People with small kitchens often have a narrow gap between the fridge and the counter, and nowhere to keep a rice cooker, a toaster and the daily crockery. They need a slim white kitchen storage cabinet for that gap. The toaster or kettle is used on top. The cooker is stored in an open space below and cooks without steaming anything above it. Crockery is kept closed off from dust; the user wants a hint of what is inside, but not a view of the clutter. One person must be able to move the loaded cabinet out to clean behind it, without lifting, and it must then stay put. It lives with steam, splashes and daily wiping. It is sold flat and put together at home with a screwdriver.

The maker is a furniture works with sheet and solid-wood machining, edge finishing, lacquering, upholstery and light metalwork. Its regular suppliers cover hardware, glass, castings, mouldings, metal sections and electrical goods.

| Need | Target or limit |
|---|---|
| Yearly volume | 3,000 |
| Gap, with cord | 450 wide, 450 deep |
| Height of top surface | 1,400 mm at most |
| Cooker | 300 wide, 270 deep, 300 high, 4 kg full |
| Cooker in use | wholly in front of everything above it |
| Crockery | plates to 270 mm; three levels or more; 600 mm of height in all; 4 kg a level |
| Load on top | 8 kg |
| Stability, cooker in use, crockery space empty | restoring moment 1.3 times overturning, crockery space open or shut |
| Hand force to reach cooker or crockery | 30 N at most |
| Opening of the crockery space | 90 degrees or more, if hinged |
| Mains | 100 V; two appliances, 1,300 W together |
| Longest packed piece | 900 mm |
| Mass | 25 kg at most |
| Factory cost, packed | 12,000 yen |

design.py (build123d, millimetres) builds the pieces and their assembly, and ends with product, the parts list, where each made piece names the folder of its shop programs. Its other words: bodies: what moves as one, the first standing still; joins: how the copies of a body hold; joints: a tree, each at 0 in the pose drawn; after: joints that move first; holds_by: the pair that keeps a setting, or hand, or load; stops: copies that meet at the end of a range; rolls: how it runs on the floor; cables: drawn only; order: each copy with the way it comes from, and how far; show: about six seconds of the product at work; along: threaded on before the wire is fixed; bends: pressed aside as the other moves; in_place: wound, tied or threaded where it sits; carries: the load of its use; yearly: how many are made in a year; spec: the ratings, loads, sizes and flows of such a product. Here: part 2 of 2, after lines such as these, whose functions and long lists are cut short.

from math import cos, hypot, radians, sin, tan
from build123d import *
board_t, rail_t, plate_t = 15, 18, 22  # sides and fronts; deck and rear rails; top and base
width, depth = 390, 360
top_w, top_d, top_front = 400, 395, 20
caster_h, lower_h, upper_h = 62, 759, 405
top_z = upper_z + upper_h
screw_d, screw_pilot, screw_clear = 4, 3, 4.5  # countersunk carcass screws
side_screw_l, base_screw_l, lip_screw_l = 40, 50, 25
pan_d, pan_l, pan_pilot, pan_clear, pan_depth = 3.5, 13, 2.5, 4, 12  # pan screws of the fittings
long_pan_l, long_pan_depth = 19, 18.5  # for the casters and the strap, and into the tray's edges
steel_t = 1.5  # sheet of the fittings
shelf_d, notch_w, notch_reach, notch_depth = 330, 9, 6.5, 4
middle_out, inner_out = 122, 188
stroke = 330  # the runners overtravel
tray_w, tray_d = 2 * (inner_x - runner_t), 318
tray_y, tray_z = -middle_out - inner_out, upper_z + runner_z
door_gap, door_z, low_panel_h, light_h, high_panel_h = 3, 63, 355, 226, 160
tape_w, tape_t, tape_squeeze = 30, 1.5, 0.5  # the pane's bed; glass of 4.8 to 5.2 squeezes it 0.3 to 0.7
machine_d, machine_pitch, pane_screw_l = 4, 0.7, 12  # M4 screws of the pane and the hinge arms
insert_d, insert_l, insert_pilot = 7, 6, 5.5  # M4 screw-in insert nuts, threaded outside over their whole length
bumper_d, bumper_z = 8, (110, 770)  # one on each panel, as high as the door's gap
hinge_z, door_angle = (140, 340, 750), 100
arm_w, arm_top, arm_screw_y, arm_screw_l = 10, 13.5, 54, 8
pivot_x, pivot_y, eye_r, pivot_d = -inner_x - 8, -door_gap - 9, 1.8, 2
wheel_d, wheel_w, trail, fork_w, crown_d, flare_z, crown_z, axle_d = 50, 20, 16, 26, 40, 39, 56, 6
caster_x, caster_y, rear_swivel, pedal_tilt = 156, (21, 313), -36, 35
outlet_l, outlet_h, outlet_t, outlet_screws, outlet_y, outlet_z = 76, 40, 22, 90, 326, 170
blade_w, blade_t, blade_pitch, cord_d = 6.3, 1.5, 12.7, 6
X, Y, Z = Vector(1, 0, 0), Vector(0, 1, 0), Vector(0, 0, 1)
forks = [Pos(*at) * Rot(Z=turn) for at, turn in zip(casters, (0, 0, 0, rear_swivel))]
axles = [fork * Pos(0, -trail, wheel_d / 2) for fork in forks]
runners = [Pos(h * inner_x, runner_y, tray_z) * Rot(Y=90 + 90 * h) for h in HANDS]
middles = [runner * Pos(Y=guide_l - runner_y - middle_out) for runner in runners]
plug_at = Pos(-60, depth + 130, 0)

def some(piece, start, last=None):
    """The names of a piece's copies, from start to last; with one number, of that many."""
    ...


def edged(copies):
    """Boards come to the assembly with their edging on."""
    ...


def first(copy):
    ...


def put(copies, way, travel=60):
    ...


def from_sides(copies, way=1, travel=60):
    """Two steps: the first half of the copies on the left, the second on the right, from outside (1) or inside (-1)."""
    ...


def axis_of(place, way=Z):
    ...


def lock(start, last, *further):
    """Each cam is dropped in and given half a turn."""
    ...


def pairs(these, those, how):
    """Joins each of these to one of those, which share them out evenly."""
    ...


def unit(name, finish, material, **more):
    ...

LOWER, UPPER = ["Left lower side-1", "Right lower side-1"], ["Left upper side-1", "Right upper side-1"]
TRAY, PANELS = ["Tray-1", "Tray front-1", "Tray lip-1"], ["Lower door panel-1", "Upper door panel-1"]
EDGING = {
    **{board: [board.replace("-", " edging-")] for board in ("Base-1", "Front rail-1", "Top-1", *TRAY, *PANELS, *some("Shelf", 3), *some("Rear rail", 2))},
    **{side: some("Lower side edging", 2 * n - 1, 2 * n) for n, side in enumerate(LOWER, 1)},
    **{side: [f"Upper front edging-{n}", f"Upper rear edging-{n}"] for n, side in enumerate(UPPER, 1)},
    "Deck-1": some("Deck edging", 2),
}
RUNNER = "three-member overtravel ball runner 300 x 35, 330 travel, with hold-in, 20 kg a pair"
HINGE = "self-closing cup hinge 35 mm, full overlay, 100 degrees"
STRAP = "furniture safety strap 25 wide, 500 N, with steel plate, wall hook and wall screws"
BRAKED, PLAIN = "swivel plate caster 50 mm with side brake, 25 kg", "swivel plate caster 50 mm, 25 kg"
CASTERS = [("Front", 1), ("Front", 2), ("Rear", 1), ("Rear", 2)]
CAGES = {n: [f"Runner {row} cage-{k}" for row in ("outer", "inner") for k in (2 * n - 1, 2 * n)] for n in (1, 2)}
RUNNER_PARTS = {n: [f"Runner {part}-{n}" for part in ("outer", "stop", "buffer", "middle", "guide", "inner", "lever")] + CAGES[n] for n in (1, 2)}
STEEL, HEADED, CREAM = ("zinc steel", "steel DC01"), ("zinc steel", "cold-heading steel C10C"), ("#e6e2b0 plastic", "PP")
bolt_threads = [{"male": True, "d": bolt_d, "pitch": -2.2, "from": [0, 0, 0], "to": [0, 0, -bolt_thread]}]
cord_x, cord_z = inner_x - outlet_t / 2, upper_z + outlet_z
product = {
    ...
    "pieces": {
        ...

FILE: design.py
        "Glazing tape": unit(f"double-sided PE foam glazing tape {tape_w} x {tape_t}", "white foam", "foam"),
        "Bumper": {"bought": f"FOOT {bumper_d}x{door_gap}"},
        **{f"Runner {part}": unit(RUNNER, *STEEL) for part in ("outer", "middle", "inner")},
        **{f"Runner {part}": unit(RUNNER, "black plastic", "acetal (POM)") for part in ("stop", "guide", "lever", "outer cage", "inner cage")},
        "Runner buffer": unit(RUNNER, "black rubber", "rubber"),

        "Hinge plate": unit("slotted slide-on mounting plate for a cup hinge", "nickel", "steel DC01", threads=[
            {"male": False, "d": machine_d, "pitch": machine_pitch, "from": [arm_top - steel_t, arm_screw_y, 0], "to": [0, arm_screw_y, 0]}]),
        "Arm screw": {"bought": f"ISO7045 M{machine_d}x{arm_screw_l}"},
        **{f"Hinge {part}": unit(HINGE, "nickel", "steel DC01") for part in ("arm", "cup")},
        **{f"Front caster {part}": unit(BRAKED, *STEEL) for part in ("plate", "fork", "pedal")},
        **{f"Rear caster {part}": unit(PLAIN, *STEEL) for part in ("plate", "fork")},
        "Front caster wheel": unit(BRAKED, *CREAM),
        "Rear caster wheel": unit(PLAIN, *CREAM),
        "Outlet": unit("twin furniture outlet 125 V 15 A 1500 W, all-insulated, with shutters, overload breaker and clamped two-core cord of 1.96 m", "white plastic", "PC V0", grams=230),
        "Plug": unit("moulded flat-blade mains plug 125 V 15 A", "white plastic", "PVC", grams=20),
        "Strap": unit(STRAP, "white plastic", "PA6"),
        "Strap plate": unit(STRAP, *STEEL),
        "Shelf pin": unit("push-in shelf support with collar and flat, for 5 mm holes", "nickel", "cold-heading steel C10C"),
        "Dowel": unit("fluted beech dowel 6 x 30", "beech", "beech"),
        "Cam": unit("cam lock 15 x 12", "bronze", "zinc"),
        "Cam bolt": unit("cam lock bolt 34", *HEADED, threads=bolt_threads),
        "Long cam bolt": unit("cam lock bolt 45", *HEADED, threads=bolt_threads),
        "Screw cover": unit("self-adhesive screw cover 16", "white plastic", "PVC"),
        "Insert nut": unit("screw-in insert nut for wood M4 x 6", "zinc steel", "zinc", threads=[
            {"male": male, "d": d, "pitch": pitch, "from": [0, 0, 0], "to": [0, 0, -insert_l]}
            for male, d, pitch in ((True, insert_d, -2), (False, machine_d, machine_pitch))]),
        "Pane screw": {"bought": f"ISO7045 M{machine_d}x{pane_screw_l}"},  # the nylon flange under its head keeps it from shaking loose
        "Sleeve": unit("flanged nylon sleeve for 5 mm glass", "white plastic", "PA6"),
        **{f"{use} screw": {"bought": f"WOOD {screw_d}x{length}"} for use, length in (("Side", side_screw_l), ("Base", base_screw_l), ("Lip", lip_screw_l))},
        **{f"{use} screw": {"bought": f"TAPPING {pan_d}x{pan_l}"} for use in ("Runner", "Plate", "Outlet", "Door")},
        **{f"{use} screw": {"bought": f"TAPPING {pan_d}x{long_pan_l}"} for use in ("Caster", "Tray", "Strap")},
    },
    "bodies": {
        "carcass": ["Base-1"],
        **{f"middle {n}": [f"Runner middle-{n}", f"Runner guide-{n}", *CAGES[n]] for n in (1, 2)},
        "tray": [*TRAY, *[EDGING[board][0] for board in TRAY], *some("Runner inner", 2), *some("Runner lever", 2), *some("Tray screw", 6),
                 *some("Lip screw", 3), *some("Dowel", 23, 24), *some("Cam", 9, 10), *some("Cam bolt", 5, 6)],
        "door": [*PANELS, *[EDGING[board][0] for board in PANELS], "Pane-1", "Pull-1", *some("Pull cap", 2), *some("Hinge cup", 3),
                 *some("Glazing tape", 2), *some("Bumper", 2), *some("Insert nut", 8), *some("Sleeve", 8), *some("Pane screw", 8), *some("Door screw", 9)],
        **{f"{part} {k}": [f"{end} caster {part}-{n}"] for k, (end, n) in enumerate(CASTERS, 1) for part in ("fork", "wheel")},
        **{f"pedal {n}": [f"Front caster pedal-{n}"] for n in (1, 2)},
    },
    "joins": [
        *[[f"Shelf-{n // 4 + 1}", pin, "rests"] for n, pin in enumerate(some("Shelf pin", 12))],
        *[[pin, LOWER[n // 2 % 2], "press"] for n, pin in enumerate(some("Shelf pin", 12))],
        *[[strip, board, "glue"] for board, strips in EDGING.items() for strip in strips],
        *pairs(some("Glazing tape", 2), PANELS, "glue"), *pairs(some("Glazing tape", 2), ["Pane-1"], "glue"), *pairs(some("Bumper", 2), PANELS, "glue"),
        *pairs(some("Screw cover", 6), LOWER, "glue"), *pairs(some("Screw cover", 7, 10), UPPER, "glue"),  # self-adhesive
        *pairs(some("Pull cap", 2), ["Pull-1"], "glue"),
    ],
    "joints": [
        # The 330 mm stroke is shared: 142 by the middle members in the outer ones, 188 by the tray's inner members.
        *[{"name": f"runner {n}", "type": "slide", "on": "carcass", "moves": f"middle {n}", "at": runners[n - 1].position, "axis": -Y,
           "range": [-middle_out, tray_y + stroke], "after": {"tray": pushed_in}} for n, pushed_in in ((1, -40), (2, -150))],
        {"name": "tray", "type": "slide", "on": "middle 1", "moves": "tray", "at": middles[0].position, "axis": -Y, "range": [-inner_out, 0],
         "holds_by": ["Runner buffer-1", "Runner inner-1"]},
        {"name": "door", "type": "hinge", "on": "carcass", "moves": "door", "at": [pivot_x, pivot_y, hinge_z[1]], "axis": -Z, "range": [0, door_angle],
         "holds_by": ["Hinge cup-2", "Hinge arm-2"]},  # the springs inside all three hinges draw it shut
        *[{"name": f"swivel {k}", "type": "hinge", "on": "carcass", "moves": f"fork {k}", **axis_of(fork * Pos(Z=crown_z))} for k, fork in enumerate(forks, 1)],
        *[{"name": f"wheel {k}", "type": "hinge", "on": f"fork {k}", "moves": f"wheel {k}", **axis_of(axles[k - 1], X),
           "holds_by": [f"Front caster wheel-{k}", f"Front caster fork-{k}"]} for k in (1, 2)],  # while the brake is on
        *[{"name": f"wheel {k}", "type": "hinge", "on": f"fork {k}", "moves": f"wheel {k}", **axis_of(axles[k - 1], X)} for k in (3, 4)],
        *[{"name": f"brake {k}", "type": "hinge", "on": f"fork {k}", "moves": f"pedal {k}", **axis_of(axles[k - 1], X), "range": [0, 2 * pedal_tilt],
           "holds_by": [f"Front caster pedal-{k}", f"Front caster fork-{k}"]} for k in (1, 2)],
    ],
    "stops": [
        *[{"joint": f"runner {n}", "at": at, "between": [f"Runner middle-{n}", f"Runner {part}-{n}"]}
          for n in (1, 2) for at, part in ((-middle_out, "buffer"), (tray_y + stroke, "stop"))],
        {"joint": "tray", "at": -inner_out, "between": ["Tray front-1", "Runner guide-1"]},
        {"joint": "tray", "at": 0, "between": ["Runner inner-1", "Runner middle-1"]},
        {"joint": "door", "at": 0, "between": ["Bumper-2", "Lower side edging-3"]},
        {"joint": "door", "at": door_angle, "between": ["Hinge cup-2", "Hinge arm-2"]},
    ],
    "bends": [[f"Runner buffer-{n}", f"Runner inner-{n}"] for n in (1, 2)],
    "rolls": {"along": Y, "wheels": [[f"wheel {k}", f"{end} caster wheel-{n}"] for k, (end, n) in enumerate(CASTERS, 1)]},
    "cables": [{"d": cord_d, "finish": "white plastic", "through": [
        ["carcass", [cord_x, outlet_y + outlet_h / 2, cord_z], Y], ["carcass", [cord_x - 20, depth + 25, cord_z - 70], -Z],
        ["carcass", [20, depth + 25, 100], -Z], ["carcass", [20, depth + 160, cord_d / 2], Y],
        ["carcass", [-150, depth + 360, cord_d / 2], -X], ["carcass", [-190, depth + 60, cord_d / 2], X],
        ["carcass", plug_at.position + Z * 7, Y]]}],
    "order": [
        *[{"group": board, "steps": [{"put": [board]}, {"put": strips, "in_place": "wound"}]} for board, strips in EDGING.items()],
        first("Deck-1"), *from_sides(some("Dowel", 4)), *from_sides(LOWER), *from_sides(some("Side screw", 6)),
        put(some("Hinge plate", 3), X), put(some("Plate screw", 6), X),
        put(some("Arm screw", 3), X),  # left slack, and tightened from the open door once it hangs
        put(["Back-1"], -Z, lower_h), put(some("Dowel", 5, 8), -Z), put(["Base-1"], -Z), put(some("Base screw", 6), -Z),
        *[put([f"{end} caster {part}-{n}" for part in ("plate", "fork", "wheel", "pedal")[:4 if end == "Front" else 3]], -Z) for end, n in CASTERS],
        put([screw for n, screw in enumerate(some("Caster screw", 16), 1) if n not in (4, 8)], -Z),
        {"put": ["Caster screw-4", "Caster screw-8"], "path": [-Z * 25, X * 60]},  # past the pedals, which the fitter swivels aside
        put(some("Dowel", 9, 12) + some("Long cam bolt", 4), Z),
        {"group": "bay", "steps": [
            first("Left upper side-1"), put(some("Dowel", 13, 14), X), put(some("Rear rail", 2), X), put(some("Dowel", 15, 16), X),
            put(["Right upper side-1"], X), *from_sides(some("Side screw", 7, 10)),
            *from_sides(RUNNER_PARTS[1] + RUNNER_PARTS[2], -1), *from_sides(some("Runner screw", 6), -1),
            put(["Outlet-1"], -X), put(some("Outlet screw", 2), -X),
            put(["Strap-1", "Strap plate-1"], Y), put(some("Strap screw", 2), Y)]},
        put(["@bay"], Z), *lock(1, 4),
        {"group": "front rail", "steps": [first("Front rail-1"), put(some("Dowel", 21, 22) + some("Cam bolt", 2), Y)]},
        put(["@front rail"], -Y), *lock(5, 6),
        {"group": "top", "steps": [first("Top-1"), put(some("Dowel", 17, 20) + some("Cam bolt", 3, 4), -Z)]},
        put(["@top"], Z), *lock(7, 8, -Z * 100),
        {"group": "tray", "steps": [
            first("Tray front-1"), put(some("Dowel", 23, 24) + some("Cam bolt", 5, 6), Y), put(["Tray-1"], Y), *lock(9, 10),
            put(["Tray lip-1"], Z), put(some("Lip screw", 3), -Z)]},
        put(["@tray"], -Y, tray_d + 20), *from_sides(some("Tray screw", 6)),
        *[step for n in (1, 5, 9) for step in from_sides(some("Shelf pin", n, n + 3), -1)],
        *[{"put": edged([shelf]), "path": [Z * 2 * notch_depth, -Y * depth]} for shelf in some("Shelf", 3)],
        {"group": "door", "steps": [
            first("Lower door panel-1"), put(some("Insert nut", 4), Y), put(["Glazing tape-1"], Y), put(["Pane-1"], Y),
            {"group": "upper panel", "steps": [first("Upper door panel-1"), put(some("Insert nut", 5, 8), Y), put(["Glazing tape-2"], Y)]},
            put(["@upper panel"], -Y), put(some("Sleeve", 8), Y), put(some("Pane screw", 8), Y),
            put(["Pull-1"], Z), *from_sides(some("Pull cap", 2)), put(some("Bumper", 2), Y),
            *[put([f"Hinge cup-{n}", f"Hinge arm-{n}"], Y) for n in (1, 2, 3)], put(some("Door screw", 9), Y, 90)]},
        put(["@door"], -Y, 90),
        *from_sides(some("Screw cover", 6)), *from_sides(some("Screw cover", 7, 10)),
        put(["Plug-1"], Z),  # comes moulded on the outlet's cord
    ],

    "show": [
        {"move": {"tray": -inner_out, "runner 1": -middle_out, "runner 2": -middle_out}, "seconds": 1},
        {"move": {"door": door_angle}, "seconds": 1.1},
        {"move": {"door": 0}, "seconds": 0.9},
        {"move": {"brake 1": 2 * pedal_tilt, "brake 2": 2 * pedal_tilt, "swivel 4": -rear_swivel}, "seconds": 0.4},
        {"move": {"roll": 150}, "seconds": 1},
        {"move": {"brake 1": 0, "brake 2": 0}, "seconds": 0.4},
        {"move": {"tray": 0, "runner 1": tray_y + stroke, "runner 2": tray_y + stroke}, "seconds": 1.2},
    ],
    "carries": [{"on": ["Top-1"], "newtons": 100}, {"on": ["Tray-1"], "newtons": 50}, *[{"on": [shelf], "newtons": 50} for shelf in some("Shelf", 3)]],
    "spec": {"size": [top_w, None, top_z + plate_t], "volts": 100, "watts": 1500},
}
